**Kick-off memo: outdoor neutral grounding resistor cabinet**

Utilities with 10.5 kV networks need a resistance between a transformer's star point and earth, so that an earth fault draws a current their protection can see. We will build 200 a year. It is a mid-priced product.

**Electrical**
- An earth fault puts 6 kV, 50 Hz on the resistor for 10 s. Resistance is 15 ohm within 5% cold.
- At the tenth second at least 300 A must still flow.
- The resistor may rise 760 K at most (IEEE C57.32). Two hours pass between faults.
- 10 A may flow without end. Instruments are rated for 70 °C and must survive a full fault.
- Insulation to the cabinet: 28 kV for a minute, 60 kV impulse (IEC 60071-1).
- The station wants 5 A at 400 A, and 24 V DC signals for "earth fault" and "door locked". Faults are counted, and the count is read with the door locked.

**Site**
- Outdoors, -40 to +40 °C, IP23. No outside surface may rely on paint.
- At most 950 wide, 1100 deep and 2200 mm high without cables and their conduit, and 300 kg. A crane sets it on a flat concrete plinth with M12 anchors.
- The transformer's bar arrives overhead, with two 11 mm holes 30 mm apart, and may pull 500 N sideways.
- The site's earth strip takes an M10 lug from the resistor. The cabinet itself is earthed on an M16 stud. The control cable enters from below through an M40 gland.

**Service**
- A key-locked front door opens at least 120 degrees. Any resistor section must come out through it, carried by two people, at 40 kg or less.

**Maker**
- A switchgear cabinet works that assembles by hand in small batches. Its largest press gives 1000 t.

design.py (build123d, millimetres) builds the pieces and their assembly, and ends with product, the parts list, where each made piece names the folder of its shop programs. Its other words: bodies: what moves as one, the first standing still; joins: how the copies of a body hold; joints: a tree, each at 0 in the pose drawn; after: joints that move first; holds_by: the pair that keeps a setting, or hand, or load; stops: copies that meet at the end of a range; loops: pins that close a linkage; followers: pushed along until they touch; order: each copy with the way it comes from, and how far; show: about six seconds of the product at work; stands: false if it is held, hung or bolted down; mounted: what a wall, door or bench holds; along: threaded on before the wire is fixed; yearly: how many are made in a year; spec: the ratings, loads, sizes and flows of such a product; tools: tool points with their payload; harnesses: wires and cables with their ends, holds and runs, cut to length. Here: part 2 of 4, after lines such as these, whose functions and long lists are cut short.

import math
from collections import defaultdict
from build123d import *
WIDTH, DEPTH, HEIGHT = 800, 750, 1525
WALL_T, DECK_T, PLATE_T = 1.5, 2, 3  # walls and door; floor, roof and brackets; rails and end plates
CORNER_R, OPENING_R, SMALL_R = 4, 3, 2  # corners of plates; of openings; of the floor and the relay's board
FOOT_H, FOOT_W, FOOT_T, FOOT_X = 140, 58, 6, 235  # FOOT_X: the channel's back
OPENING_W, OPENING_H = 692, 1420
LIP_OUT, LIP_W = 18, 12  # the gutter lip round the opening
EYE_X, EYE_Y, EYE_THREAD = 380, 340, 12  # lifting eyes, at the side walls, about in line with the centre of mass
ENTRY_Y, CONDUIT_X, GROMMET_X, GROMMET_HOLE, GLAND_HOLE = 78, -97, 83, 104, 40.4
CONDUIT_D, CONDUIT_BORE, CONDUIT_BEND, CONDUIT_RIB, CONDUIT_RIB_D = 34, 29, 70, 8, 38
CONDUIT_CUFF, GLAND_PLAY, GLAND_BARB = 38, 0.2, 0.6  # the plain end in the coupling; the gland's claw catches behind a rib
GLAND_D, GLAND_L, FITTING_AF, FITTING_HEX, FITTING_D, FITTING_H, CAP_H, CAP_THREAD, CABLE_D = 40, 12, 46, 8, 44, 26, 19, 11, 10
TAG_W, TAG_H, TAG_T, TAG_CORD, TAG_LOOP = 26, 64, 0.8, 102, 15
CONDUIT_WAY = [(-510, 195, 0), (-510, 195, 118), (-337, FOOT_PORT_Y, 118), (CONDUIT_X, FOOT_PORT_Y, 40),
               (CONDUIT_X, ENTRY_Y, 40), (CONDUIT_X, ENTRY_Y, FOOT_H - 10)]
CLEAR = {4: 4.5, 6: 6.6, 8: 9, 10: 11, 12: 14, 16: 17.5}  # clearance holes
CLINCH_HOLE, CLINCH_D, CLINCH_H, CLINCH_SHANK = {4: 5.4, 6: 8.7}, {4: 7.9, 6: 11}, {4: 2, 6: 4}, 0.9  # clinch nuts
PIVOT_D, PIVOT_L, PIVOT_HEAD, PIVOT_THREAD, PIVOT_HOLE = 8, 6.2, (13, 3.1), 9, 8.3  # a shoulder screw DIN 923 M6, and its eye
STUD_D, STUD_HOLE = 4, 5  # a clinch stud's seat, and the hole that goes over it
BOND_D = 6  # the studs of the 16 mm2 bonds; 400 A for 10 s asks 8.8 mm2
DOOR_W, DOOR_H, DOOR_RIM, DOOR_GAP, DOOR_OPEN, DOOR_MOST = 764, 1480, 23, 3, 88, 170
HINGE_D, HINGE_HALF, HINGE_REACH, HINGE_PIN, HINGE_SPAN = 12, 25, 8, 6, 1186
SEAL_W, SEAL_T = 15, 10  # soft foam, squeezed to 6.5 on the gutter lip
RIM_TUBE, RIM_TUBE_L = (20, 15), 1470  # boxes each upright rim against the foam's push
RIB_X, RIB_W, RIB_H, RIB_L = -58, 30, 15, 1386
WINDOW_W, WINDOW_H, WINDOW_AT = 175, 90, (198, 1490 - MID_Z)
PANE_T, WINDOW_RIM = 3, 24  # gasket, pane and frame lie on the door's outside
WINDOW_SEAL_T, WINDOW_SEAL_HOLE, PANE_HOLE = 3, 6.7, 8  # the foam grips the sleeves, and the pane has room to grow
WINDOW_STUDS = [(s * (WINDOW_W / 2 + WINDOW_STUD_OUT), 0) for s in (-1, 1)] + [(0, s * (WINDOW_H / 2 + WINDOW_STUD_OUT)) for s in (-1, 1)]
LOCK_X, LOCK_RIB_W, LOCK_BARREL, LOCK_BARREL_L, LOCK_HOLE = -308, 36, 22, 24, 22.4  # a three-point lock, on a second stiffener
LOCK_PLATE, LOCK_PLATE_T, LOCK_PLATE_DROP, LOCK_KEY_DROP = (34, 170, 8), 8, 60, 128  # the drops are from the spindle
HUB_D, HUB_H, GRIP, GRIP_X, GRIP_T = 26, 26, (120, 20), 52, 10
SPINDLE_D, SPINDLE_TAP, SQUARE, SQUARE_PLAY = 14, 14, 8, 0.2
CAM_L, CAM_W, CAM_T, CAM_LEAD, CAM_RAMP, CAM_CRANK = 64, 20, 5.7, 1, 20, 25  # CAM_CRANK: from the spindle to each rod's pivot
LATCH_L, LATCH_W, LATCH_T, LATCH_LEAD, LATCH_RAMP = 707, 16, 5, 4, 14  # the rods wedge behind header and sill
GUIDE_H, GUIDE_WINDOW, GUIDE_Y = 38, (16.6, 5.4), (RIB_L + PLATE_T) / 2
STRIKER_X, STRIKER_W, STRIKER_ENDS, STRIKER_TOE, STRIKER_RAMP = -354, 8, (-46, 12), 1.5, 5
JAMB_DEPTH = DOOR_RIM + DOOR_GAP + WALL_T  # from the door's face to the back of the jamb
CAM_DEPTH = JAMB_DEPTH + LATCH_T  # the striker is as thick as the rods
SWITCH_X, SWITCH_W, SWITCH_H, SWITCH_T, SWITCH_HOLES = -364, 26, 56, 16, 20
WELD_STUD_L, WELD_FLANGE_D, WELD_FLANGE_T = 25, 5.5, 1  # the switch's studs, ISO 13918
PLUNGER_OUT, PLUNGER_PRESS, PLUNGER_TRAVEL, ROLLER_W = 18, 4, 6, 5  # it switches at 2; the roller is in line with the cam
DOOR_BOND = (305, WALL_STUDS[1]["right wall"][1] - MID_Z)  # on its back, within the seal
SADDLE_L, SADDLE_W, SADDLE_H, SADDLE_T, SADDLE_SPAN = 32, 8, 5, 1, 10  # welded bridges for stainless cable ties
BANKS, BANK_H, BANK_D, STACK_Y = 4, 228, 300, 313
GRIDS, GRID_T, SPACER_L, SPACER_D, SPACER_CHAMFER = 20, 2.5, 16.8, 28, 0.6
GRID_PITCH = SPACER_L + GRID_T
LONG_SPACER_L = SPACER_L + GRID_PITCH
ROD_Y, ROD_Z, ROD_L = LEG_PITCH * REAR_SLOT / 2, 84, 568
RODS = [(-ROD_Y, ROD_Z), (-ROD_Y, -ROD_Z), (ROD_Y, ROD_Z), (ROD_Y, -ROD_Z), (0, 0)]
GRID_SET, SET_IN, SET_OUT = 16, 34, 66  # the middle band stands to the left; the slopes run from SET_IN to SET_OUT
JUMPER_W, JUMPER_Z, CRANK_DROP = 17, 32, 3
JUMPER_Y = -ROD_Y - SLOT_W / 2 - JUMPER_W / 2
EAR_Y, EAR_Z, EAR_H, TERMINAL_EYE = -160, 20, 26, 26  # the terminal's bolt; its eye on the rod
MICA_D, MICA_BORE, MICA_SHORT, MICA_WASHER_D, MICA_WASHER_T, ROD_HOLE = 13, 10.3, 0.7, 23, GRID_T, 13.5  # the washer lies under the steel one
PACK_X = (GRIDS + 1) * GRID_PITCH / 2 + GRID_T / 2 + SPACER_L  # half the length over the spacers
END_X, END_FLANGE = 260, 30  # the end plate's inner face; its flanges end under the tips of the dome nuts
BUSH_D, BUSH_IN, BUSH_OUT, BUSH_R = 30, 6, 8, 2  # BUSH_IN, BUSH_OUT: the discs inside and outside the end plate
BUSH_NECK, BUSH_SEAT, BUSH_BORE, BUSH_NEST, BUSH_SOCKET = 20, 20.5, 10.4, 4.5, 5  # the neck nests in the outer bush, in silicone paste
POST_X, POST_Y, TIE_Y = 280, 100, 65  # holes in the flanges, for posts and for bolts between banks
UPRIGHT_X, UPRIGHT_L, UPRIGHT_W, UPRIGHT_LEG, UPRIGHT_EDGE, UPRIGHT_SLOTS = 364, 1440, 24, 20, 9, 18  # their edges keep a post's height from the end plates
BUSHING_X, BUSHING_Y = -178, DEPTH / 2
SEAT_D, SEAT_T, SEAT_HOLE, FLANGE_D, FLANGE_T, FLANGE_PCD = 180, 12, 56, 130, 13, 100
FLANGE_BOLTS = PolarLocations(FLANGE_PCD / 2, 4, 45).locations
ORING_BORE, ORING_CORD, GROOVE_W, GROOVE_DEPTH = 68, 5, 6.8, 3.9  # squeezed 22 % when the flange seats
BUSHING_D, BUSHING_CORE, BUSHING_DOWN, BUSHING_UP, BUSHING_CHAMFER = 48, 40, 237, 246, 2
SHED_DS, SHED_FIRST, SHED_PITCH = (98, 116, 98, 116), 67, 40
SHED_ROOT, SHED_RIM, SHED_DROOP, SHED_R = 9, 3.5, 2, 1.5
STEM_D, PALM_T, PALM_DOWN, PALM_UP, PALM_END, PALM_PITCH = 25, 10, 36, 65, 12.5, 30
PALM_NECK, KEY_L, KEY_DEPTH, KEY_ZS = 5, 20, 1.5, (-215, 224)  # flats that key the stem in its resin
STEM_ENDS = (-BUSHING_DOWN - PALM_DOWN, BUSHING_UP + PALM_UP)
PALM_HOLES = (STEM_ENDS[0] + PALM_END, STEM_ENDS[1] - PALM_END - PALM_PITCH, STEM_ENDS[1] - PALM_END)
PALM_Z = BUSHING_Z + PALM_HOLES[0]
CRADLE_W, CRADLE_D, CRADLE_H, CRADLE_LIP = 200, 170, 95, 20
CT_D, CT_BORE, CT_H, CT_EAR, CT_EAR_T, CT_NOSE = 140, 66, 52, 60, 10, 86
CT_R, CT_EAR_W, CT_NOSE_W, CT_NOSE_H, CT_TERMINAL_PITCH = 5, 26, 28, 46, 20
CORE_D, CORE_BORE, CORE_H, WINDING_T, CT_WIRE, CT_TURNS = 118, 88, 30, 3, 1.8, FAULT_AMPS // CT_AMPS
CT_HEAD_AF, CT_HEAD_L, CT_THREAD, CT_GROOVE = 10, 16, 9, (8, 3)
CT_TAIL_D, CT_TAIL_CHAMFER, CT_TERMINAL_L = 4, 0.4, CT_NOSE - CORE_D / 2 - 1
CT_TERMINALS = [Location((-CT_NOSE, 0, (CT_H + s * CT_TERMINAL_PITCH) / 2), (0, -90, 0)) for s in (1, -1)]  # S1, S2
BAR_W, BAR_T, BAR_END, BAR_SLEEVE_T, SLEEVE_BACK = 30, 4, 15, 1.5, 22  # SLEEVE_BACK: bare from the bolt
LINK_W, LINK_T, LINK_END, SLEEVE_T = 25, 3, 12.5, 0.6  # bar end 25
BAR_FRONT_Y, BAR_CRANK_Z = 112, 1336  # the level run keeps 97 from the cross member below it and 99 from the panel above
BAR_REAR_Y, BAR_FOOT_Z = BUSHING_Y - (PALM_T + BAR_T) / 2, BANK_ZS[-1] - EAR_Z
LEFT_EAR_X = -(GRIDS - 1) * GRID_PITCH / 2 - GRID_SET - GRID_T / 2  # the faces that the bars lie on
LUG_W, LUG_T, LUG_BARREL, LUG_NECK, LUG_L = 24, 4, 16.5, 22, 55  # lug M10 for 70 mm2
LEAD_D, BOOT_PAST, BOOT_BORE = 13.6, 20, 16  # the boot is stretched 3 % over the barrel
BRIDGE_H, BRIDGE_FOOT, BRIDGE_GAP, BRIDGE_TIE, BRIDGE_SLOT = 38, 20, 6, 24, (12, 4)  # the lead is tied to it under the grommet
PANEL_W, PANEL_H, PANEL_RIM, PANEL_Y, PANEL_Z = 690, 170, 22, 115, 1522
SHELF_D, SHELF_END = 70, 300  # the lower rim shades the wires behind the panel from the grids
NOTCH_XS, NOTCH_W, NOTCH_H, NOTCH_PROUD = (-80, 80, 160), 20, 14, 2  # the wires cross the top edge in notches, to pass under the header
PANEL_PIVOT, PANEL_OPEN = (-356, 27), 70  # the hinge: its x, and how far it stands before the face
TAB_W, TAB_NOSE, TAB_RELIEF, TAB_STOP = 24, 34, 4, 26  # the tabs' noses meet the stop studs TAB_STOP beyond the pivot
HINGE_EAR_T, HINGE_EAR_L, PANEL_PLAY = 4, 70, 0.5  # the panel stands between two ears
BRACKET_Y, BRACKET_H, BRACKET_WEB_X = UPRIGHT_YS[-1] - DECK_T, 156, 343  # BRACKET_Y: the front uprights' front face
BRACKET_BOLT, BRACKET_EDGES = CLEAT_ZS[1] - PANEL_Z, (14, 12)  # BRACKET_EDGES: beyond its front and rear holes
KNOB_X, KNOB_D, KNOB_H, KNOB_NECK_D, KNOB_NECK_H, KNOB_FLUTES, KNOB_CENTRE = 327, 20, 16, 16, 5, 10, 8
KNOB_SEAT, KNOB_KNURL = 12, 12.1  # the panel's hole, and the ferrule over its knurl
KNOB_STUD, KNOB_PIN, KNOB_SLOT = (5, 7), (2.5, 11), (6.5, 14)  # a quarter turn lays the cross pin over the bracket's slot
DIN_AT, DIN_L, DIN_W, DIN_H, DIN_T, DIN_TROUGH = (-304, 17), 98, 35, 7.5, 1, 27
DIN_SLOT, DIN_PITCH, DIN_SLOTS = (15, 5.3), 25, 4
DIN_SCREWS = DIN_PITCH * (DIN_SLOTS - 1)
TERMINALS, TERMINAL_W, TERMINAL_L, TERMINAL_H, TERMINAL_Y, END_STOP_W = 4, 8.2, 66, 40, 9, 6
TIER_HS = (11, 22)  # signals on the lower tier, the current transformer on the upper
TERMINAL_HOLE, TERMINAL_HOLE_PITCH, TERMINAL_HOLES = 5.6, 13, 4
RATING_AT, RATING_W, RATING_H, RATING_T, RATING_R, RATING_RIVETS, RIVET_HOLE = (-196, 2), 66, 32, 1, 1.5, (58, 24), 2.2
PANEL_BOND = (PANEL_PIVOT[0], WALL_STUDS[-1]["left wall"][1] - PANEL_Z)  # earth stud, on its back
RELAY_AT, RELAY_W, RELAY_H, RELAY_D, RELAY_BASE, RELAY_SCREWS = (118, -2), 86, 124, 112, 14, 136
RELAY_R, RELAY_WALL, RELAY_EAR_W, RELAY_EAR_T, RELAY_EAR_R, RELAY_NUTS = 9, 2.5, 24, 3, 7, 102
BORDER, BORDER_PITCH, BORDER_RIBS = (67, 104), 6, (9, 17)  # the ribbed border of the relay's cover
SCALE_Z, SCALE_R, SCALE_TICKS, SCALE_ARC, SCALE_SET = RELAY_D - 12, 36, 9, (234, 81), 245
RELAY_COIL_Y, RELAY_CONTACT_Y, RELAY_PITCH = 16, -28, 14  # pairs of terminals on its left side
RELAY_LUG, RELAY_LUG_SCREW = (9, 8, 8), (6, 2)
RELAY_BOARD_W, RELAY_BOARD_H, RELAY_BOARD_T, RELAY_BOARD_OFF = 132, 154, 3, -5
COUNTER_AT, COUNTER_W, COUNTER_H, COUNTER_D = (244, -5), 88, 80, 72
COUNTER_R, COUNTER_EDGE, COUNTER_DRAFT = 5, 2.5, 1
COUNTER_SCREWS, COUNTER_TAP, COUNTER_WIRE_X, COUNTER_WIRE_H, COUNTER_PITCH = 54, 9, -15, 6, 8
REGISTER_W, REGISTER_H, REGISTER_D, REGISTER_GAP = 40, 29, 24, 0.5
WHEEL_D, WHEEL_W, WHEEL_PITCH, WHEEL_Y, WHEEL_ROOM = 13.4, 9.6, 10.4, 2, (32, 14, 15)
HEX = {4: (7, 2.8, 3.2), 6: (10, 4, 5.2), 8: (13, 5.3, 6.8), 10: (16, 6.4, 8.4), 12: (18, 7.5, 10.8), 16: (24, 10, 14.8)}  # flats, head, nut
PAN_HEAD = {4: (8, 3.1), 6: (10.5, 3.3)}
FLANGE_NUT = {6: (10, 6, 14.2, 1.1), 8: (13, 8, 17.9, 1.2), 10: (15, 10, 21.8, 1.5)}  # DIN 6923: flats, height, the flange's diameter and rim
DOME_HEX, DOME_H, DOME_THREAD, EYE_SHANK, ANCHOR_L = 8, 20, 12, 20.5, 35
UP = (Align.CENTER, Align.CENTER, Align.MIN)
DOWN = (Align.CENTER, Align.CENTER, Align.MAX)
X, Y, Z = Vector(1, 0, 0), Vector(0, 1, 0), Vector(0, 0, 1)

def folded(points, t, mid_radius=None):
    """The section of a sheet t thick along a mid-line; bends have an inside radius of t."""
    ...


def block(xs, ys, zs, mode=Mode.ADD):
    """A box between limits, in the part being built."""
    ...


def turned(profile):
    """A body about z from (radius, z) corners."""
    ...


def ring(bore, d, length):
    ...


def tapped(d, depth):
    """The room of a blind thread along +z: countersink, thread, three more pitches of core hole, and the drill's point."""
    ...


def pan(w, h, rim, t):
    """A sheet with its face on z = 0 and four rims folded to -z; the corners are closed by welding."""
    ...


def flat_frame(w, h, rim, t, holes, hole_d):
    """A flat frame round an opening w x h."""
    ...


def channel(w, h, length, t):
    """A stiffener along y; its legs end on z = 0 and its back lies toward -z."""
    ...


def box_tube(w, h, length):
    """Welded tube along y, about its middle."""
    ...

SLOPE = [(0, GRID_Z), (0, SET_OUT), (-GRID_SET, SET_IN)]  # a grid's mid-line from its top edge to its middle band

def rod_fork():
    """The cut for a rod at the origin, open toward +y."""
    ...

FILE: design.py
def bank_terminal(s):
    """An open eye on the upper (s = 1) or lower (s = -1) front rod, a crank, and an ear that laps on the end grid."""
    ear_x = s * SPACER_L - GRID_SET
    line = [(x, s * z) for x, z in SLOPE + [(-GRID_SET, CRANK_DROP), (ear_x, -CRANK_DROP), (ear_x, -EAR_Z - EAR_H / 2)]]
    with BuildPart() as terminal:
        extrude(Plane.XZ * folded(line, GRID_T), amount=BANK_D)
        with BuildSketch(Plane.YZ):
            with Locations((-ROD_Y, s * ROD_Z)):
                Circle(TERMINAL_EYE / 2)
            with Locations((JUMPER_Y, s * (ROD_Z - EAR_Z) / 2)):
                Rectangle(JUMPER_W, ROD_Z + EAR_Z)
            with Locations((EAR_Y - BAR_W / 2, -s * EAR_Z)):
                Rectangle(JUMPER_Y + JUMPER_W / 2 - EAR_Y + BAR_W / 2, EAR_H, align=(Align.MIN, Align.CENTER))
            with Locations((-ROD_Y, s * ROD_Z)):
                add(rod_fork(), rotation=180 * (s < 0), mode=Mode.SUBTRACT)
            with Locations((EAR_Y, -s * EAR_Z)):
                Circle(CLEAR[10] / 2, mode=Mode.SUBTRACT)
        extrude(amount=2 * GRID_PITCH, both=True, mode=Mode.INTERSECT)
    return terminal.part


def make_left_terminal():
    return bank_terminal(1)


def make_right_terminal():
    return bank_terminal(-1)


def spacer(length):
    with BuildPart() as bead:
        Cylinder(SPACER_D / 2, length, align=UP)
        chamfer(bead.edges().filter_by(GeomType.CIRCLE), SPACER_CHAMFER)
        Hole(ROD_HOLE / 2)
    return bead.part


def make_spacer():
    return spacer(SPACER_L)


def make_long_spacer():
    return spacer(LONG_SPACER_L)


def make_mica_tube():
    """Cut to its pack as measured, since fired spacers stray 1 %: it ends inside the mica washers, so that the nuts clamp the pack."""
    return ring(MICA_BORE, MICA_D, 2 * (PACK_X + MICA_WASHER_T - MICA_SHORT))


def make_mica_washer():
    """Cushions the last spacer of a pack against its conical washer; on the middle rod, one more takes the place of a terminal's eye."""
    return ring(ROD_HOLE, MICA_WASHER_D, MICA_WASHER_T)


def bush_disc(thickness):
    """A steatite disc that stands on z = 0, with a rounded shoulder."""
    with BuildPart() as disc:
        Cylinder(BUSH_D / 2, thickness, align=UP)
        fillet(disc.edges().sort_by(Axis.Z)[-1], BUSH_R)
        chamfer(disc.edges().sort_by(Axis.Z)[0], SPACER_CHAMFER)
        Hole(BUSH_BORE / 2)
    return disc.part


def make_inner_bush():
    """Its disc lies on the end plate, z = 0; the neck passes through into the outer bush."""
    with BuildPart() as bush:
        add(bush_disc(BUSH_IN), rotation=(180, 0, 0))
        add(ring(BUSH_BORE, BUSH_NECK, PLATE_T + BUSH_NEST))
        chamfer(bush.edges().group_by(Axis.Z)[-1], SPACER_CHAMFER)
    return bush.part


def make_outer_bush():
    with BuildPart() as bush:
        add(bush_disc(BUSH_OUT))
        Hole(BUSH_SEAT / 2, BUSH_SOCKET)
    return bush.part


def make_end_plate():
    """Channel, its inner face on x = 0 and its flanges outwards."""
    m, z = PLATE_T / 2, (BANK_H - PLATE_T) / 2
    with BuildPart() as plate:
        extrude(Plane.XZ * folded([(END_FLANGE, z), (m, z), (m, -z), (END_FLANGE, -z)], PLATE_T), amount=BANK_D / 2, both=True)
        with BuildSketch(Plane.YZ):
            with Locations(*RODS):
                Circle(BUSH_SEAT / 2)
        extrude(amount=PLATE_T, mode=Mode.SUBTRACT)
        with Locations(*[(POST_X - END_X, s * y) for s in (-1, 1) for y in (POST_Y, TIE_Y)]):
            Hole(CLEAR[8] / 2)
    return plate.part


# ================================================================ bushing, current transformer, bars
def make_bushing_seat():
    """Spreads the line's pull to the cradle's webs under the roof."""
    with BuildPart() as seat:
        add(ring(SEAT_HOLE, SEAT_D, SEAT_T))
        with Locations(*FLANGE_BOLTS):
            Hole(8 / 2)  # M8
    return seat.part


def make_o_ring():
    with BuildPart() as cord:
        Torus((ORING_BORE + ORING_CORD) / 2, ORING_CORD / 2)
    return cord.part


def make_bushing_stem():
    """Copper rod with a palm at each end; the upper one is a bar end 25."""
    low, high = STEM_ENDS
    with BuildPart() as stem:
        with Locations((0, 0, low)):
            Cylinder(STEM_D / 2, high - low, align=UP)
        for s in (-1, 1):
            for zs in ((low, -BUSHING_DOWN - PALM_NECK), (BUSHING_UP + PALM_NECK, high)):
                block((-STEM_D, STEM_D), (s * PALM_T / 2, s * STEM_D), zs, Mode.SUBTRACT)
            for z in KEY_ZS:
                block((-STEM_D, STEM_D), (s * (STEM_D / 2 - KEY_DEPTH), s * STEM_D), (z - KEY_L / 2, z + KEY_L / 2), Mode.SUBTRACT)
        with BuildSketch(Plane.XZ), Locations(*[(0, z) for z in PALM_HOLES]):
            Circle(CLEAR[10] / 2)
        extrude(amount=PALM_T, both=True, mode=Mode.SUBTRACT)
    return stem.part


def make_bushing_body():
    with BuildPart() as body:
        Cylinder(FLANGE_D / 2, FLANGE_T, align=UP)
        Cylinder(BUSHING_D / 2, BUSHING_DOWN, align=DOWN)
        rims = body.edges().sort_by(Axis.Z)
        chamfer([rims[0], rims[-1]], BUSHING_CHAMFER)
        Cylinder(BUSHING_CORE / 2, BUSHING_UP, align=UP)
        Hole(STEM_D / 2)
        add(ring(ORING_BORE, ORING_BORE + 2 * GROOVE_W, GROOVE_DEPTH), mode=Mode.SUBTRACT)
        with Locations(*FLANGE_BOLTS):
            Hole(CLEAR[8] / 2)
    return body.part


def make_bushing_sheds():
    r, flank = BUSHING_D / 2, []
    for k, d in enumerate(SHED_DS):
        z = SHED_FIRST + k * SHED_PITCH
        flank += [(r, z), (d / 2, z - SHED_DROOP), (d / 2, z - SHED_DROOP + SHED_RIM), (r, z + SHED_ROOT)]
    with BuildPart() as sheds:
        with BuildSketch(Plane.XZ) as profile:
            Polygon((BUSHING_CORE / 2, FLANGE_T), (r, FLANGE_T), *flank, (r, BUSHING_UP), (BUSHING_CORE / 2, BUSHING_UP), align=None)
            fillet(profile.vertices().filter_by_position(Axis.Y, FLANGE_T + 1, BUSHING_UP - 1), SHED_R)
        revolve(axis=Axis.Z)
    return sheds.part


def make_ct_cradle():
    """Hangs under the roof, z = 0."""
    m, y = DECK_T / 2, (CRADLE_D - DECK_T) / 2
    half = [(y + CRADLE_LIP, -m), (y, -m), (y, m - CRADLE_H)]
    with BuildPart() as cradle:
        extrude(Plane.YZ * folded(half + [(-a, b) for a, b in half[::-1]], DECK_T), amount=CRADLE_W / 2, both=True)
        Hole(CORE_BORE / 2)
        with Locations((CT_EAR, CT_EAR), (-CT_EAR, -CT_EAR)):
            Hole(CLEAR[8] / 2)
    return cradle.part


def core_section(grown):
    """The core's section, grown all round."""
    with BuildSketch(Plane.XZ) as section, Locations(((CORE_D + CORE_BORE) / 4, CT_H / 2)):
        Rectangle((CORE_D - CORE_BORE) / 2, CORE_H)
        if grown:
            offset(amount=grown)
    return section.sketch


def make_ct_core():
    with BuildPart() as core:
        revolve(core_section(0), Axis.Z)
    return core.part


def make_ct_winding():
    with BuildPart() as winding:
        revolve(core_section(WINDING_T), Axis.Z)
        revolve(core_section(0), Axis.Z, mode=Mode.SUBTRACT)
        with Locations(*CT_TERMINALS):  # where its ends are led out
            Hole(CT_TAIL_D / 2, CT_TERMINAL_L + 2)
    return winding.part


def ct_terminal_blank():
    with BuildPart() as blank:
        with BuildSketch():
            RegularPolygon(CT_HEAD_AF / 2, 6, major_radius=False)
        extrude(amount=-CT_HEAD_L)
        with Locations((0, 0, -CT_THREAD - CT_GROOVE[1])):
            add(ring(CT_GROOVE[0], 2 * CT_HEAD_AF, CT_GROOVE[1]), mode=Mode.SUBTRACT)
        Cylinder(CT_TAIL_D / 2, CT_TERMINAL_L, align=DOWN)  # the winding's end is soldered to this tail
    return blank.part


def make_ct_terminal():
    with BuildPart() as terminal:
        add(ct_terminal_blank())
        chamfer(terminal.edges().sort_by(Axis.Z)[0], CT_TAIL_CHAMFER)
        add(tapped(4, CT_THREAD), rotation=(180, 0, 0), mode=Mode.SUBTRACT)
    return terminal.part


def make_ct_body():
    with BuildPart() as body:
        Cylinder(CT_D / 2, CT_H, align=UP)
        fillet(body.edges().sort_by(Axis.Z)[-1], CT_R)
        with BuildSketch():
            SlotCenterToCenter(2 * math.hypot(CT_EAR, CT_EAR), CT_EAR_W, rotation=45)
        extrude(amount=CT_EAR_T)
        with BuildSketch():
            RectangleRounded(CT_NOSE, CT_NOSE_W, CORNER_R, align=(Align.MAX, Align.CENTER))
        extrude(amount=CT_NOSE_H)
        Hole(CT_BORE / 2)
        with Locations((CT_EAR, CT_EAR), (-CT_EAR, -CT_EAR)):
            Hole(CLEAR[8] / 2)
        revolve(core_section(WINDING_T), Axis.Z, mode=Mode.SUBTRACT)
        with Locations(*CT_TERMINALS):
            add(ct_terminal_blank(), mode=Mode.SUBTRACT)
    return body.part


def bar_line(past):
    """The incoming bar's mid-line from its lower bolt to its upper one, and so far past both."""
    back, crank = BAR_REAR_Y - BAR_FRONT_Y, BAR_CRANK_Z - BAR_FOOT_Z
    return [(0, -past), (0, crank), (back, crank), (back, PALM_Z - BAR_FOOT_Z + past)]


def make_incoming_bar():
    with BuildPart() as bar:
        extrude(Plane.YZ * folded(bar_line(BAR_END), BAR_T), amount=BAR_W / 2, both=True)
        with BuildSketch(Plane.XZ), Locations((0, 0), (0, PALM_Z - BAR_FOOT_Z)):
            Circle(CLEAR[10] / 2)
        extrude(amount=DEPTH, both=True, mode=Mode.SUBTRACT)
    return bar.part


def make_bar_sleeve():
    with BuildPart() as sleeve:
        extrude(Plane.YZ * folded(bar_line(-SLEEVE_BACK), BAR_T + 2 * BAR_SLEEVE_T, 1.5 * BAR_T), amount=BAR_W / 2 + BAR_SLEEVE_T, both=True)
        extrude(Plane.YZ * folded(bar_line(0), BAR_T), amount=BAR_W / 2, both=True, mode=Mode.SUBTRACT)
    return sleeve.part


def make_bar_angle():
    """Turns the top bank's ear to face the incoming bar; the origin is its bolt on the ear."""
    front, across = BAR_FRONT_Y + BAR_T - STACK_Y - EAR_Y, BUSHING_X - LEFT_EAR_X
    with BuildPart() as angle:
        extrude(folded([(BAR_T / 2, BAR_END), (BAR_T / 2, front), (across + BAR_END, front)], BAR_T), amount=BAR_W / 2, both=True)
        with Locations(Plane.YZ, Plane.XZ.shift_origin((across, 0, 0))):
            Hole(CLEAR[10] / 2)
    return angle.part


def make_link():
    with BuildPart() as link:
        with BuildSketch():
            Rectangle(LINK_W, BANK_H + 2 * LINK_END)
            with GridLocations(0, BANK_H, 1, 2):
                Circle(CLEAR[10] / 2, mode=Mode.SUBTRACT)
        extrude(amount=LINK_T / 2, both=True)
    return link.part


def make_link_sleeve():
    with BuildPart() as sleeve:
        with BuildSketch(Plane.XZ):
            RectangleRounded(LINK_W + 2 * SLEEVE_T, LINK_T + 2 * SLEEVE_T, SLEEVE_T)
            Rectangle(LINK_W, LINK_T, mode=Mode.SUBTRACT)
        extrude(amount=BANK_H / 2 - SLEEVE_BACK, both=True)
    return sleeve.part


def make_cable_lug():
    """The palm lies on z = 0 about its hole; the barrel, crimped solid, points to -y."""
    with BuildPart() as lug:
        with BuildSketch():
            Circle(LUG_W / 2)
            Polygon((LUG_W / 2, 0), (-LUG_W / 2, 0), (-LUG_W / 2, -13), (-5, -LUG_NECK - 3), (5, -LUG_NECK - 3), (LUG_W / 2, -13), align=None)
            Circle(10.5 / 2, mode=Mode.SUBTRACT)
        extrude(amount=LUG_T)
        with Locations(Location((0, -LUG_L, LUG_T / 2), (90, 0, 0))):
            Cylinder(LUG_BARREL / 2, LUG_L - LUG_NECK, align=DOWN)
    return lug.part


def make_lug_boot():
    """Shrunk over the barrel, which ends on z = 0, and on to the lead."""
    a, b, back = BOOT_BORE / 2, LEAD_D / 2, LUG_NECK + 4 - LUG_L
    return turned([(a, back), (a + 1, back), (a + 1, 1), (b + 1, 6), (b + 1, BOOT_PAST), (b, BOOT_PAST), (b, 6), (a, 1)])


# ================================================================ cable entries
def make_grommet():
    r, bore = GROMMET_HOLE / 2, LEAD_D / 2
    return turned([(bore, -3), (r + 4, -3), (r + 4, 0), (r, 0), (r, DECK_T), (r + 10, DECK_T), (r + 8, DECK_T + 4), (r - 6, DECK_T + 4), (r - 10, 1), (bore, 1)])


def make_lead_bridge():
    """Spans the grommet on two feet, y = 0, and takes a pull on the earth lead."""
    span, hanging = GROMMET_HOLE + 2 * BRIDGE_GAP, (Align.CENTER, Align.MAX)
    with BuildPart() as bridge:
        with BuildSketch() as outline:
            Rectangle(span + 2 * BRIDGE_FOOT, BRIDGE_H, align=hanging)
            Rectangle(span, BRIDGE_GAP, align=hanging, mode=Mode.SUBTRACT)
            fillet(outline.vertices().filter_by_position(Axis.Y, -BRIDGE_H, -1), OPENING_R)
            with Locations((0, -BRIDGE_TIE)), GridLocations(LEAD_D, 0, 2, 1):
                SlotOverall(*BRIDGE_SLOT, rotation=90, mode=Mode.SUBTRACT)
        extrude(amount=PLATE_T)
    return bridge.part


def conduit_path():
    with BuildLine() as way:
        FilletPolyline(*[Vector(p) - Vector(CONDUIT_WAY[0]) for p in CONDUIT_WAY], radius=CONDUIT_BEND)
    return way.wire()


def make_conduit():
    """Flexible conduit from the site's pipe, through the left foot, to the floor; the origin is its outer end."""
    path = conduit_path()
    with BuildPart() as conduit:
        with BuildSketch():
            Circle(CONDUIT_D / 2)
            Circle(CONDUIT_BORE / 2, mode=Mode.SUBTRACT)
        sweep(path=path)
        ribs = [1 - back / path.length for back in range(CONDUIT_RIB // 2, int(path.length) - CONDUIT_CUFF, CONDUIT_RIB)]
        with Locations(*[Plane(path @ u, z_dir=path % u) for u in ribs]):
            add(ring(CONDUIT_D - 2, CONDUIT_RIB_D, CONDUIT_RIB / 2))
        add(turned([(16, 0), (22, 0), (22, 26), (24, 27), (24, 33), (16, 35)]))  # coupling to the site's pipe
    return conduit.part


def make_conduit_fitting():
    """Push-in gland M40; its shoulder, z = 0, lies under the floor."""
    socket, bottom = CONDUIT_RIB_D / 2 + GLAND_PLAY, CONDUIT_WAY[-1][2] - FOOT_H
    claw = bottom - 1.5 * CONDUIT_RIB
    with BuildPart() as fitting:
        with BuildSketch():
            RegularPolygon(FITTING_AF / 2, 6, major_radius=False)
        extrude(amount=-FITTING_HEX)
        Cylinder(FITTING_D / 2, FITTING_H, align=DOWN)
        Cylinder(GLAND_D / 2, GLAND_L, align=UP)
        Hole(CONDUIT_BORE / 2)
        add(turned([(0, bottom), (socket, bottom), (socket, claw), (CONDUIT_RIB_D / 2 - GLAND_BARB, claw), (socket, -FITTING_H), (0, -FITTING_H)]), mode=Mode.SUBTRACT)
    return fitting.part


def make_sealing_nut():
    return turned([(GLAND_D / 2, 0), (28, 0), (27, 8), (22, 15), (12, CAP_H), (CABLE_D / 2, CAP_H), (CABLE_D / 2, CAP_H - 4), (GLAND_D / 2, CAP_THREAD)])


def make_cable_tag():
    """Its loop lies round the control cable and through a tie saddle."""
    front = (-TAG_LOOP / 2 - TAG_T, -TAG_LOOP / 2)
    with BuildPart() as tag:
        add(ring(TAG_LOOP, TAG_LOOP + 2 * TAG_T, 1))
        block((-0.5, 0.5), front, (-TAG_CORD, 1))
        block((-TAG_W / 2, TAG_W / 2), front, (-TAG_CORD - TAG_H, -TAG_CORD))
    return tag.part


def make_tie_saddle():
    """A bridge along x on two welded feet."""
    m = SADDLE_T / 2
    half = [(SADDLE_L / 2, m), (SADDLE_SPAN / 2, m), (SADDLE_SPAN / 2, SADDLE_H - m)]
    with BuildPart() as bridge:
        extrude(Plane.XZ * folded(half + [(-x, z) for x, z in half[::-1]], SADDLE_T), amount=SADDLE_W / 2, both=True)
    return bridge.part


# ================================================================ door; z = 0 is its outer face
def make_door():
    with BuildPart() as door:
        add(pan(DOOR_W, DOOR_H, DOOR_RIM, WALL_T))
        with BuildSketch():
            with Locations(WINDOW_AT):
                RectangleRounded(WINDOW_W, WINDOW_H, OPENING_R)
                with Locations(*WINDOW_STUDS):
                    Circle(STUD_HOLE / 2)
            with Locations(DOOR_BOND):
                Circle(BOND_D / 2)
            with Locations((LOCK_X, 0)):
                add(barrel_section(LOCK_HOLE))
        extrude(amount=-WALL_T, mode=Mode.SUBTRACT)
    return door.part


def barrel_section(d):
    """A lock barrel or its hole: round, with two flats against turning."""
    with BuildSketch() as section:
        Circle(d / 2)
        Rectangle(d - 2, d + 2, mode=Mode.INTERSECT)
    return section.sketch


def make_door_stiffener():
    return channel(RIB_W, RIB_H, RIB_L, WALL_T)


def make_rim_tube():
    return box_tube(*RIM_TUBE, RIM_TUBE_L)


def make_lock_channel():
    with BuildPart() as rib:
        add(channel(LOCK_RIB_W, RIB_H, RIB_L, WALL_T))
        extrude(barrel_section(LOCK_HOLE), amount=RIB_H, dir=-Z, mode=Mode.SUBTRACT)
    return rib.part


def make_rod_guide():
    """Closes an end of the lock's channel; it stands on the door's back, y = 0."""
    with BuildPart() as guide:
        with BuildSketch() as outline:
            Rectangle(LOCK_RIB_W, GUIDE_H, align=(Align.CENTER, Align.MIN))
            fillet(outline.vertices().group_by(Axis.Y)[-1], CORNER_R)
            with Locations((0, JAMB_DEPTH + LATCH_T / 2 - WALL_T)):
                Rectangle(*GUIDE_WINDOW, mode=Mode.SUBTRACT)
        extrude(amount=PLATE_T / 2, both=True)
    return guide.part


def seal_strip(length):
    with BuildPart() as strip:
        Box(SEAL_W, length, SEAL_T, align=DOWN)
    return strip.part


def make_side_seal():
    return seal_strip(OPENING_H + LIP_W - SEAL_W)


def make_end_seal():
    return seal_strip(OPENING_W + LIP_W + SEAL_W)


def make_window_gasket():
    return flat_frame(WINDOW_W, WINDOW_H, WINDOW_RIM, WINDOW_SEAL_T, WINDOW_STUDS, WINDOW_SEAL_HOLE)


def make_window_frame():
    """Its four clinch studs pass through their sleeves and the door."""
    return flat_frame(WINDOW_W, WINDOW_H, WINDOW_RIM, PLATE_T, WINDOW_STUDS, STUD_D)


def make_window_pane():
    with BuildPart() as pane:
        with BuildSketch():
            RectangleRounded(WINDOW_W + 2 * WINDOW_RIM, WINDOW_H + 2 * WINDOW_RIM, CORNER_R)
            with Locations(*WINDOW_STUDS):
                Circle(PANE_HOLE / 2, mode=Mode.SUBTRACT)
        extrude(amount=PANE_T)
    return pane.part


def hinge_section():
    """Drop profile; its foot, toward +y, is welded on."""
    with BuildSketch() as section:
        Circle(HINGE_D / 2)
        Polygon((5.5, 2), (4, HINGE_REACH), (-4, HINGE_REACH), (-5.5, 2), align=None)
    return section.sketch


def make_hinge_pin_half():
    with BuildPart() as half:
        extrude(hinge_section(), amount=HINGE_HALF, dir=-Z)
        Cylinder(HINGE_PIN / 2 - 0.05, HINGE_HALF, align=UP)  # driven out downwards to free the door; one piece with its half
    return half.part


def make_hinge_socket_half():
    with BuildPart() as half:
        extrude(hinge_section(), amount=HINGE_HALF, dir=Z)
        Hole(HINGE_PIN / 2)
    return half.part


def make_lock_body():
    with BuildPart() as body:
        with BuildSketch(), Locations((0, -LOCK_PLATE_DROP)):
            RectangleRounded(*LOCK_PLATE)
        extrude(amount=LOCK_PLATE_T)
        chamfer(body.edges().group_by(Axis.Z)[-1], 2)
        extrude(barrel_section(LOCK_BARREL), amount=LOCK_BARREL_L, dir=-Z)
        Hole(SPINDLE_D / 2)
        with Locations((0, -LOCK_KEY_DROP, LOCK_PLATE_T)):  # key cylinder
            Cylinder(9, 2, align=UP)
            Box(2, 9, 8, mode=Mode.SUBTRACT)
    return body.part


def make_lock_handle():
    with BuildPart() as handle:
        with Locations((0, 0, LOCK_PLATE_T)):
            Cylinder(HUB_D / 2, HUB_H, align=UP)
            Cylinder(SPINDLE_D / 2 - 0.05, LOCK_PLATE_T + CAM_DEPTH, align=DOWN)
        with BuildSketch(Plane.XY.offset(LOCK_PLATE_T + HUB_H - GRIP_T)), Locations((GRIP_X, 0)):
            SlotOverall(*GRIP)
        extrude(amount=GRIP_T)
        fillet(handle.edges().group_by(Axis.Z)[-1], 2)
        Box(SQUARE, SQUARE, CAM_DEPTH + CAM_T - SQUARE_PLAY, align=DOWN)
        with Locations((0, 0, -CAM_DEPTH - CAM_T)):
            Cylinder(6 / 2, SPINDLE_TAP, align=UP, mode=Mode.SUBTRACT)  # M6
    return handle.part


def ramp(lead, angle):
    """The corners of what grinding takes off an upper edge at the origin; the ramp rises toward +x."""
    return (0, 0), (0, -lead), (lead / math.tan(math.radians(angle)), 0)


def make_lock_cam():
    """A tongue for the striker, and two arms that drive the rods."""
    with BuildPart() as cam:
        with BuildSketch() as outline:
            Rectangle(2 * CAM_CRANK + CAM_W, CAM_W)
            Rectangle(CAM_W, CAM_L, align=(Align.CENTER, Align.MAX))
            fillet(outline.vertices(), CORNER_R)
            Rectangle(SQUARE + SQUARE_PLAY, SQUARE + SQUARE_PLAY, mode=Mode.SUBTRACT)
            with GridLocations(2 * CAM_CRANK, 0, 2, 1):
                Circle(PIVOT_HOLE / 2, mode=Mode.SUBTRACT)
        extrude(amount=CAM_T)
        with BuildSketch(Plane.YZ), Locations((-CAM_L, CAM_T)):  # its tip meets the striker first
            Polygon(*ramp(CAM_LEAD, CAM_RAMP), align=None)
        extrude(amount=CAM_W, both=True, mode=Mode.SUBTRACT)
    return cam.part


def make_lock_rod():
    """Its pivot is the origin, and its tip points to -y."""
    with BuildPart() as rod:
        block((-LATCH_W / 2, LATCH_W / 2), (-LATCH_L, LATCH_W / 2), (0, LATCH_T))
        Hole(6 / 2)  # M6
        with BuildSketch(Plane.YZ), Locations((-LATCH_L, LATCH_T)):
            Polygon(*ramp(LATCH_LEAD, LATCH_RAMP), align=None)
        extrude(amount=LATCH_W, both=True, mode=Mode.SUBTRACT)
    return rod.part


def make_striker():
    """Wedge on the back of the left jamb; y = 0 is level with the spindle."""
    with BuildPart() as striker:
        block((-STRIKER_W / 2, STRIKER_W / 2), STRIKER_ENDS, (0, LATCH_T))
        with BuildSketch(Plane.YZ), Locations((STRIKER_ENDS[0], LATCH_T)):
            Polygon(*ramp(LATCH_T - STRIKER_TOE, STRIKER_RAMP), align=None)
        extrude(amount=STRIKER_W, both=True, mode=Mode.SUBTRACT)
    return striker.part


def make_switch_body():
    """Limit switch; the plunger leaves it downwards at the origin."""
    with BuildPart() as body:
        Box(SWITCH_W, SWITCH_T, SWITCH_H, align=UP)
        fillet(body.edges().filter_by(Axis.Y), 2)
        Cylinder(4, 8 + PLUNGER_TRAVEL, align=UP, mode=Mode.SUBTRACT)
        with Locations((0, 0, 6)):
            Cylinder(5, 2 + PLUNGER_TRAVEL, align=UP, mode=Mode.SUBTRACT)
        with Locations(Plane.XZ.offset(SWITCH_T / 2)), Locations((0, SWITCH_H / 2)), GridLocations(0, SWITCH_HOLES, 1, 2):
            CounterBoreHole(STUD_HOLE / 2, CLEAR[6] / 2, 2 * WELD_FLANGE_T)
    return body.part


def make_switch_plunger():
    with BuildPart() as plunger:
        add(turned([(0, 5 - PLUNGER_OUT), (3.95, 5 - PLUNGER_OUT), (3.95, 6), (4.9, 6), (4.9, 8), (0, 8)]))
        with Locations(Location((0, 0, 5 - PLUNGER_OUT), (90, 0, 0))):
            Cylinder(5, ROLLER_W)
    return plunger.part

# ================================================================ instrument panel; z = 0 is its face
def make_panel():
    """Rims folded back; at its left end two hinge tabs folded forward."""
    y, m, (hinge_x, hinge_z) = (PANEL_H - WALL_T) / 2, WALL_T / 2, PANEL_PIVOT
    root, nose = hinge_x + TAB_W / 2, hinge_z + TAB_NOSE
    with BuildPart() as panel:
        extrude(Plane.YZ.offset(root) * folded([(-y, -SHELF_D), (-y, -m), (y, -m), (y, -PANEL_RIM)], WALL_T), amount=PANEL_W / 2 - root)
        extrude(Plane.YZ.offset(root) * folded([(-y, nose), (-y, -m), (y, -m), (y, nose)], WALL_T), amount=-TAB_W)
        fillet(panel.edges().filter_by(Axis.Y).group_by(Axis.Z)[-1], CORNER_R)
        block((SHELF_END, PANEL_W / 2), (-PANEL_H, 0), (-SHELF_D, -PANEL_RIM), Mode.SUBTRACT)
        with Locations(Plane.XZ.shift_origin((hinge_x, 0, hinge_z))):
            Hole(PIVOT_HOLE / 2)
        with BuildSketch():
            with Locations((root + TAB_RELIEF / 2, 0)), GridLocations(0, PANEL_H, 1, 2):
                SlotOverall(3 * TAB_RELIEF, TAB_RELIEF, rotation=90)
            with Locations(*[(x, PANEL_H / 2) for x in NOTCH_XS]):
                RectangleRounded(NOTCH_W, 2 * NOTCH_H, CORNER_R)
            for middle, apart in ((DIN_AT, DIN_SCREWS), (RELAY_AT, RELAY_SCREWS)):
                with Locations(middle), GridLocations(0, apart, 1, 2):
                    Circle(CLINCH_HOLE[4] / 2)
            with Locations(COUNTER_AT), GridLocations(COUNTER_SCREWS, 0, 2, 1):
                Circle(CLEAR[4] / 2)
            with Locations(RATING_AT), GridLocations(*RATING_RIVETS, 2, 2):
                Circle(RIVET_HOLE / 2)
            with Locations(PANEL_BOND):
                Circle(BOND_D / 2)
            with Locations((KNOB_X, 0)):
                Circle(KNOB_SEAT / 2)
        extrude(amount=-SHELF_D, mode=Mode.SUBTRACT)
    return panel.part


def stop_stud():
    """From the panel's pivot to the stud that its tab's nose meets when it is open."""
    return Vector(-(TAB_W + STUD_D) / 2, -TAB_STOP).rotate(Axis.Z, -PANEL_OPEN)


def hinge_ear_blank():
    with BuildPart() as blank:
        with BuildSketch() as outline:
            with Locations((TAB_W / 2, TAB_W / 2)):
                Rectangle(WIDTH / 2 - WALL_T + PANEL_PIVOT[0] + TAB_W / 2, HINGE_EAR_L, align=Align.MAX)
            fillet(outline.vertices().group_by(Axis.X)[-1], TAB_W / 2)
        extrude(amount=HINGE_EAR_T / 2, both=True)
    return blank.part


def make_hinge_ear():
    """Reaches from the left wall to the panel's pivot, its origin."""
    with BuildPart() as ear:
        add(hinge_ear_blank())
        Hole(6 / 2)  # M6
        with Locations(stop_stud()):
            Hole(STUD_D / 2)
    return ear.part


def make_panel_bracket():
    """Z from the right front upright to the panel's back."""
    m, back, web, bolt = DECK_T / 2, BRACKET_Y - PANEL_Y - WALL_T, BRACKET_WEB_X - KNOB_X, UPRIGHT_X - KNOB_X
    with BuildPart() as bracket:
        extrude(folded([(-BRACKET_EDGES[0], m), (web, m), (web, back - m), (bolt + BRACKET_EDGES[1], back - m)], DECK_T), amount=BRACKET_H / 2, both=True)
        with BuildSketch(Plane.XZ):
            SlotOverall(*KNOB_SLOT[::-1], rotation=90)
            with Locations((bolt, BRACKET_BOLT), (bolt, -BRACKET_BOLT)):
                Circle(CLEAR[8] / 2)
        extrude(amount=-back, mode=Mode.SUBTRACT)
    return bracket.part


def make_knob_ferrule():
    """Clinched into the panel; the knurl on its shank is drawn plain"""
    bore, seat, neck = KNOB_STUD[0] / 2 + 0.05, KNOB_KNURL / 2, KNOB_NECK_D / 2
    return turned([(bore, -WALL_T), (seat, -WALL_T), (seat, 0), (neck, 0), (neck, KNOB_NECK_H), (bore, KNOB_NECK_H)])


def make_panel_knob():
    with BuildPart() as knob:
        with BuildSketch(Plane.XY.offset(KNOB_NECK_H)):
            Circle(KNOB_D / 2)
            with PolarLocations(KNOB_D / 2 + 1, KNOB_FLUTES):
                Circle(2, mode=Mode.SUBTRACT)
        extrude(amount=KNOB_H - KNOB_NECK_H)
        with Locations((0, 0, KNOB_H)):
            Cylinder(KNOB_STUD[0] / 2, KNOB_H + KNOB_STUD[1], align=DOWN)
            Hole(KNOB_CENTRE / 2, 1)
        with Locations((0, 0, -WALL_T - DECK_T - KNOB_PIN[0] / 2)):
            Cylinder(KNOB_PIN[0] / 2, KNOB_PIN[1], rotation=(0, 90, 0))
    return knob.part


def make_din_rail():
    """DIN rail 35 x 7.5 along y."""
    m, web = DIN_T / 2, (DIN_TROUGH - DIN_T) / 2
    half = [(DIN_W / 2, DIN_H - m), (web, DIN_H - m), (web, m)]
    with BuildPart() as rail:
        extrude(Plane.XZ * folded(half + [(-x, z) for x, z in half[::-1]], DIN_T, 1.2), amount=DIN_L / 2, both=True)
        with BuildSketch(), GridLocations(0, DIN_PITCH, 1, DIN_SLOTS):
            SlotOverall(*DIN_SLOT, rotation=90)
        extrude(amount=DIN_T, mode=Mode.SUBTRACT)
    return rail.part


def rail_block(length, height, width):
    """A block with a DIN foot; z = 0 lies on the rail's lips."""
    half = [(21, -4), (length / 2, 3), (length / 2, height - 12), (length / 2 - 8, height)]
    with BuildPart() as body:
        with BuildSketch(Plane.XZ):
            Polygon(*half, *[(-x, z) for x, z in half[::-1]], align=None)
            Rectangle(35.2, 1.1, align=(Align.CENTER, Align.MAX), mode=Mode.SUBTRACT)
            Rectangle(33.6, 4, align=(Align.CENTER, Align.MAX), mode=Mode.SUBTRACT)
        extrude(amount=width / 2, both=True)
    return body.part


def make_terminal_block():
    with BuildPart() as terminal:
        add(rail_block(TERMINAL_L, TERMINAL_H, TERMINAL_W))
        with Locations((0, 0, TERMINAL_H)), GridLocations(TERMINAL_HOLE_PITCH, 0, TERMINAL_HOLES, 1):  # clamp screws and test sockets
            Hole(TERMINAL_HOLE / 2, 8)
        with Locations(*[Plane((s * TERMINAL_L / 2, 0, h), z_dir=s * X) for s in (-1, 1) for h in TIER_HS]):
            Hole(TERMINAL_HOLE / 2, 10)
    return terminal.part


def make_end_stop():
    return rail_block(TERMINAL_L - 6, TERMINAL_H - 4, END_STOP_W)


def make_rating_plate():
    with BuildPart() as plate:
        with BuildSketch():
            RectangleRounded(RATING_W, RATING_H, RATING_R)
            with GridLocations(*RATING_RIVETS, 2, 2):
                Circle(RIVET_HOLE / 2, mode=Mode.SUBTRACT)
        extrude(amount=RATING_T)
    return plate.part


def make_relay_board():
    with BuildPart() as board:
        with BuildSketch():
            with Locations((RELAY_BOARD_OFF, 0)):
                RectangleRounded(RELAY_BOARD_W, RELAY_BOARD_H, SMALL_R)
            with GridLocations(0, RELAY_SCREWS, 1, 2):
                Circle(CLEAR[4] / 2, mode=Mode.SUBTRACT)
        extrude(amount=RELAY_BOARD_T)
    return board.part


def make_relay_base():
    with BuildPart() as base:
        with BuildSketch():
            RectangleRounded(RELAY_W, RELAY_H, RELAY_R)
        extrude(amount=RELAY_BASE)
        with BuildSketch():
            RectangleRounded(RELAY_EAR_W, RELAY_SCREWS + 2 * RELAY_EAR_R, RELAY_EAR_R)
            with GridLocations(0, RELAY_SCREWS, 1, 2):
                Circle(CLEAR[4] / 2, mode=Mode.SUBTRACT)
        extrude(amount=RELAY_EAR_T)
        lugs = [(-(RELAY_W + RELAY_LUG[0]) / 2, y, RELAY_BASE / 2) for y in (RELAY_COIL_Y, RELAY_CONTACT_Y)]
        with Locations(*lugs), GridLocations(0, RELAY_PITCH, 1, 2):  # terminals, each with its screw and its mouth
            Box(*RELAY_LUG)
            Cylinder(RELAY_LUG_SCREW[0] / 2, RELAY_LUG[2] / 2 + RELAY_LUG_SCREW[1], align=UP)
            Cylinder(TERMINAL_HOLE / 2, RELAY_LUG[0], rotation=(0, 90, 0), mode=Mode.SUBTRACT)
    return base.part


def make_relay_cover():
    """Clear cover with a ribbed border and two thumb nuts."""
    with BuildPart() as cover:
        with BuildSketch(Plane.XY.offset(RELAY_BASE)):
            RectangleRounded(RELAY_W, RELAY_H, RELAY_R)
        extrude(amount=RELAY_D - RELAY_BASE)
        fillet(cover.edges().group_by(Axis.Z)[-1], 3)
        with BuildSketch(Plane.XY.offset(RELAY_BASE)):
            RectangleRounded(RELAY_W - 2 * RELAY_WALL, RELAY_H - 2 * RELAY_WALL, RELAY_R - RELAY_WALL)
        extrude(amount=RELAY_D - RELAY_BASE - RELAY_WALL, mode=Mode.SUBTRACT)
        with BuildSketch(Plane.XY.offset(RELAY_D)):
            with GridLocations(BORDER[0], BORDER_PITCH, 2, BORDER_RIBS[1]):
                Rectangle(11, 2)
            with GridLocations(BORDER_PITCH, BORDER[1], BORDER_RIBS[0], 2):
                Rectangle(2, 12)
        extrude(amount=0.8)
        with Locations((0, 0, RELAY_D)), GridLocations(0, RELAY_NUTS, 1, 2):
            Cylinder(4.5, 4, align=UP)
    return cover.part


def make_relay_movement():
    """What shows through the cover: yoke, two coils, armature and the scale's pillars"""
    with BuildPart() as movement:
        block((-28, 28), (-42, 42), (RELAY_BASE, RELAY_BASE + 2))
        block((-28, -18), (-22, 36), (RELAY_BASE, 86))
        for y in (-12, 26):
            block((-18, 24), (y - 5, y + 5), (66, 82))
            with Locations(Location((-3, y, 74), (0, 90, 0))):
                Cylinder(13, 26)
        with Locations((16, 7, RELAY_BASE)):
            Cylinder(3, 82, align=UP)
        with Locations((16, 7, 90)):
            Cylinder(11, 3, align=UP)
        with Locations((0, -36, RELAY_BASE)), GridLocations(40, 0, 2, 1):
            Cylinder(3, SCALE_Z - RELAY_BASE, align=UP)
    return movement.part


def make_relay_scale():
    with BuildPart() as scale_plate:
        block((-28, 28), (-48, -15), (0, 1.5))
        with BuildSketch(Plane.XY.offset(1.5)), PolarLocations(SCALE_R, SCALE_TICKS, *SCALE_ARC):
            Rectangle(6, 0.8)
        extrude(amount=-0.3, mode=Mode.SUBTRACT)
        with BuildSketch(Plane.XY.offset(1.5)), PolarLocations(20, 1, SCALE_SET):  # setting pointer
            SlotOverall(34, 4)
        extrude(amount=1.5)
    return scale_plate.part


def make_counter_case():
    """Two threads in its back, and two terminals in its top."""
    with BuildPart() as case:
        with BuildSketch():
            Rectangle(COUNTER_W, COUNTER_H)
        extrude(amount=COUNTER_D, taper=COUNTER_DRAFT)
        fillet(case.edges().group_by(Axis.Z)[1], COUNTER_R)
        fillet(case.edges().group_by(Axis.Z)[-1], COUNTER_EDGE)
        with BuildSketch(Plane.XY.offset(COUNTER_D)):
            RectangleRounded(REGISTER_W + 2 * REGISTER_GAP, REGISTER_H + 2 * REGISTER_GAP, 2 * REGISTER_GAP)
        extrude(amount=-REGISTER_D, mode=Mode.SUBTRACT)
        with GridLocations(COUNTER_SCREWS, 0, 2, 1):
            Hole(4 / 2, COUNTER_TAP)  # M4
        with Locations(Plane((COUNTER_WIRE_X, COUNTER_H / 2, COUNTER_WIRE_H), X, Y)), GridLocations(COUNTER_PITCH, 0, 2, 1):
            Hole(TERMINAL_HOLE / 2, 10)
    return case.part


def make_register():
    with BuildPart() as register:
        Box(REGISTER_W, REGISTER_H, REGISTER_D, align=UP)
        with Locations((0, WHEEL_Y, REGISTER_D)):
            Box(*WHEEL_ROOM, align=DOWN, mode=Mode.SUBTRACT)
    return register.part


def make_register_wheels():
    with BuildPart() as wheels:
        Cylinder(1.5, WHEEL_ROOM[0])
        with Locations(*[(0, 0, WHEEL_PITCH * k) for k in (-1, 0, 1)]):
            Cylinder(WHEEL_D / 2, WHEEL_W)
    return wheels.part


# ================================================================ standard parts
def hexagon(flats, height):
    with BuildPart() as body:
        with BuildSketch():
            RegularPolygon(flats / 2, 6, major_radius=False)
        extrude(amount=height)
    return body.part


def make_bolt(d, length):
    with BuildPart() as bolt:
        add(hexagon(*HEX[d][:2]))
        Cylinder(d / 2, length, align=DOWN)
    return bolt.part


def make_nut(d, height=None, flats=None):
    with BuildPart() as nut:
        add(hexagon(flats or HEX[d][0], height or HEX[d][2]))
        Hole(d / 2)
    return nut.part


def make_flange_nut(d):
    flats, height, flange, rim = FLANGE_NUT[d]
    with BuildPart() as nut:
        add(hexagon(flats, height))
        Cylinder(flange / 2, rim, align=UP)
        Hole(d / 2)
    return nut.part


def make_flange_bolt(d, length):
    flats, height, flange, rim = FLANGE_NUT[d]
    with BuildPart() as bolt:
        add(hexagon(flats, height))
        Cylinder(flange / 2, rim, align=UP)
        Cylinder(d / 2, length, align=DOWN)
    return bolt.part


def make_dome_nut():
    with BuildPart() as nut:
        add(hexagon(HEX[10][0], DOME_HEX))
        Cylinder(7.6, DOME_H, align=UP)
        fillet(nut.edges().sort_by(Axis.Z)[-1], 7.3)
        Cylinder(10 / 2, DOME_THREAD, align=UP, mode=Mode.SUBTRACT)
    return nut.part


def make_pan_screw(d, length, key=None):
    """With a socket for this hexagon key, or else a cross recess."""
    head, high = PAN_HEAD[d]
    with BuildPart() as screw:
        Cylinder(head / 2, high, align=UP)
        fillet(screw.edges().sort_by(Axis.Z)[-1], high / 2)
        Cylinder(d / 2, length, align=DOWN)
        with BuildSketch(Plane.XY.offset(high)):
            if key:
                RegularPolygon(key / 2, 6, major_radius=False)
            else:
                Rectangle(d, d / 4)
                Rectangle(d / 4, d)
        extrude(amount=-0.6 * high, mode=Mode.SUBTRACT)
    return screw.part


def make_rod(d, length):
    with BuildPart() as rod:
        Cylinder(d / 2, length, align=DOWN)
    return rod.part


def make_stud(d, length):
    with BuildPart() as stud:
        Cylinder(d / 2, length, align=UP)
    return stud.part


def make_weld_stud():
    with BuildPart() as stud:
        Cylinder(WELD_FLANGE_D / 2, WELD_FLANGE_T, align=UP)
        Cylinder(STUD_D / 2, WELD_STUD_L, align=UP)
    return stud.part


def make_lifting_eye():
    """DIN 580 M12; its ring lies in the plane of the slings."""
    with BuildPart() as eye:
        Cone(15, 11, 10, align=UP)
        with Locations(Location((0, 0, 26), (90, 0, 0))):
            Torus(21, 6)
        Cylinder(EYE_THREAD / 2, EYE_SHANK, align=DOWN)
    return eye.part


def make_clinch_nut(d):
    """The sheet flows into a knurl and an undercut on its shank, which is drawn plain"""
    bore, shank, body = d / 2, CLINCH_HOLE[d] / 2, CLINCH_D[d] / 2
    return turned([(bore, -CLINCH_SHANK), (shank, -CLINCH_SHANK), (shank, 0), (body, 0), (body, CLINCH_H[d]), (bore, CLINCH_H[d])])


def make_shoulder_screw():
    """DIN 923 M6; its shoulder seats on z = 0."""
    head, high = PIVOT_HEAD
    with BuildPart() as screw:
        Cylinder(6 / 2, PIVOT_THREAD, align=DOWN)
        Cylinder(PIVOT_D / 2, PIVOT_L, align=UP)
        with Locations((0, 0, PIVOT_L + high)):
            Cylinder(head / 2, high, align=DOWN)
            Box(head, 1.6, high, mode=Mode.SUBTRACT)
    return screw.part


def make_rivet():
    grip = RATING_T + WALL_T
    return turned([(0, -grip - 1.2), (1.1, -grip - 0.9), (1.75, -grip), (1, -grip), (1, 0), (1.75, 0), (1.1, 0.9), (0, 1.2)])


# ================================================================ places, joins and order of assembly
PLACES, JOINS, ORDER, TIES = defaultdict(list), [], [], {}


def put(piece, place):
    """Records a copy's place and gives its name."""
    PLACES[piece].append(place)
    return f"{piece}-{len(PLACES[piece])}"


def at(point, z_dir=Z, x_dir=None):
    return Location(Plane(Vector(point), x_dir=x_dir or (Y if abs(z_dir.X) > 0.99 else X), z_dir=z_dir))


def axis_of(place):
    return Plane(place).z_dir


def join(kind, base, *others):
    JOINS.extend([other, base, kind] for other in others)
    return list(others)


def step(copies, way=None, travel=40, out=(), **words):
    """The copies come from way; out: further straight moves, told from the place outwards."""
    if out:
        words["path"] = [list(move) for move in (way * travel, *out)]
    elif way:
        words.update({"from": list(way), "travel": travel})
    return {"put": list(copies), **words}


def named(steps):
    """All copies that these steps put."""
    return [copy for s in steps for copy in (named(s["steps"]) if "group" in s else s["put"]) if copy[0] != "@"]


def stacked(seats, *layers, out=()):
    """Steps that pile (piece, thickness, travel) on seats that face one way."""
    steps, z = [], 0
    for piece, thickness, travel in layers:
        steps.append(step([put(piece, seat * Pos(0, 0, z)) for seat in seats], axis_of(seats[0]), travel, out))
        z += thickness
    return steps


def far_side(seats, grip):
    return [seat * Location((0, 0, -grip), (180, 0, 0)) for seat in seats]


def studs(sheet, seats, d=STUD_D, length=15, t=WALL_T):
    """The step that presses clinch studs through a sheet t thick, so that they stand on these seats."""
    pressed = join("press", sheet, *[put(f"Stud M{d}x{length}", seat * Pos(0, 0, -t)) for seat in seats])  # clinched into an undercut
    return step(pressed, -axis_of(seats[0]), 50)


def clinch_nuts(sheet, seats, d, travel=80):
    return step(join("press", sheet, *[put(f"Clinch nut M{d}", seat) for seat in seats]), axis_of(seats[0]), travel)
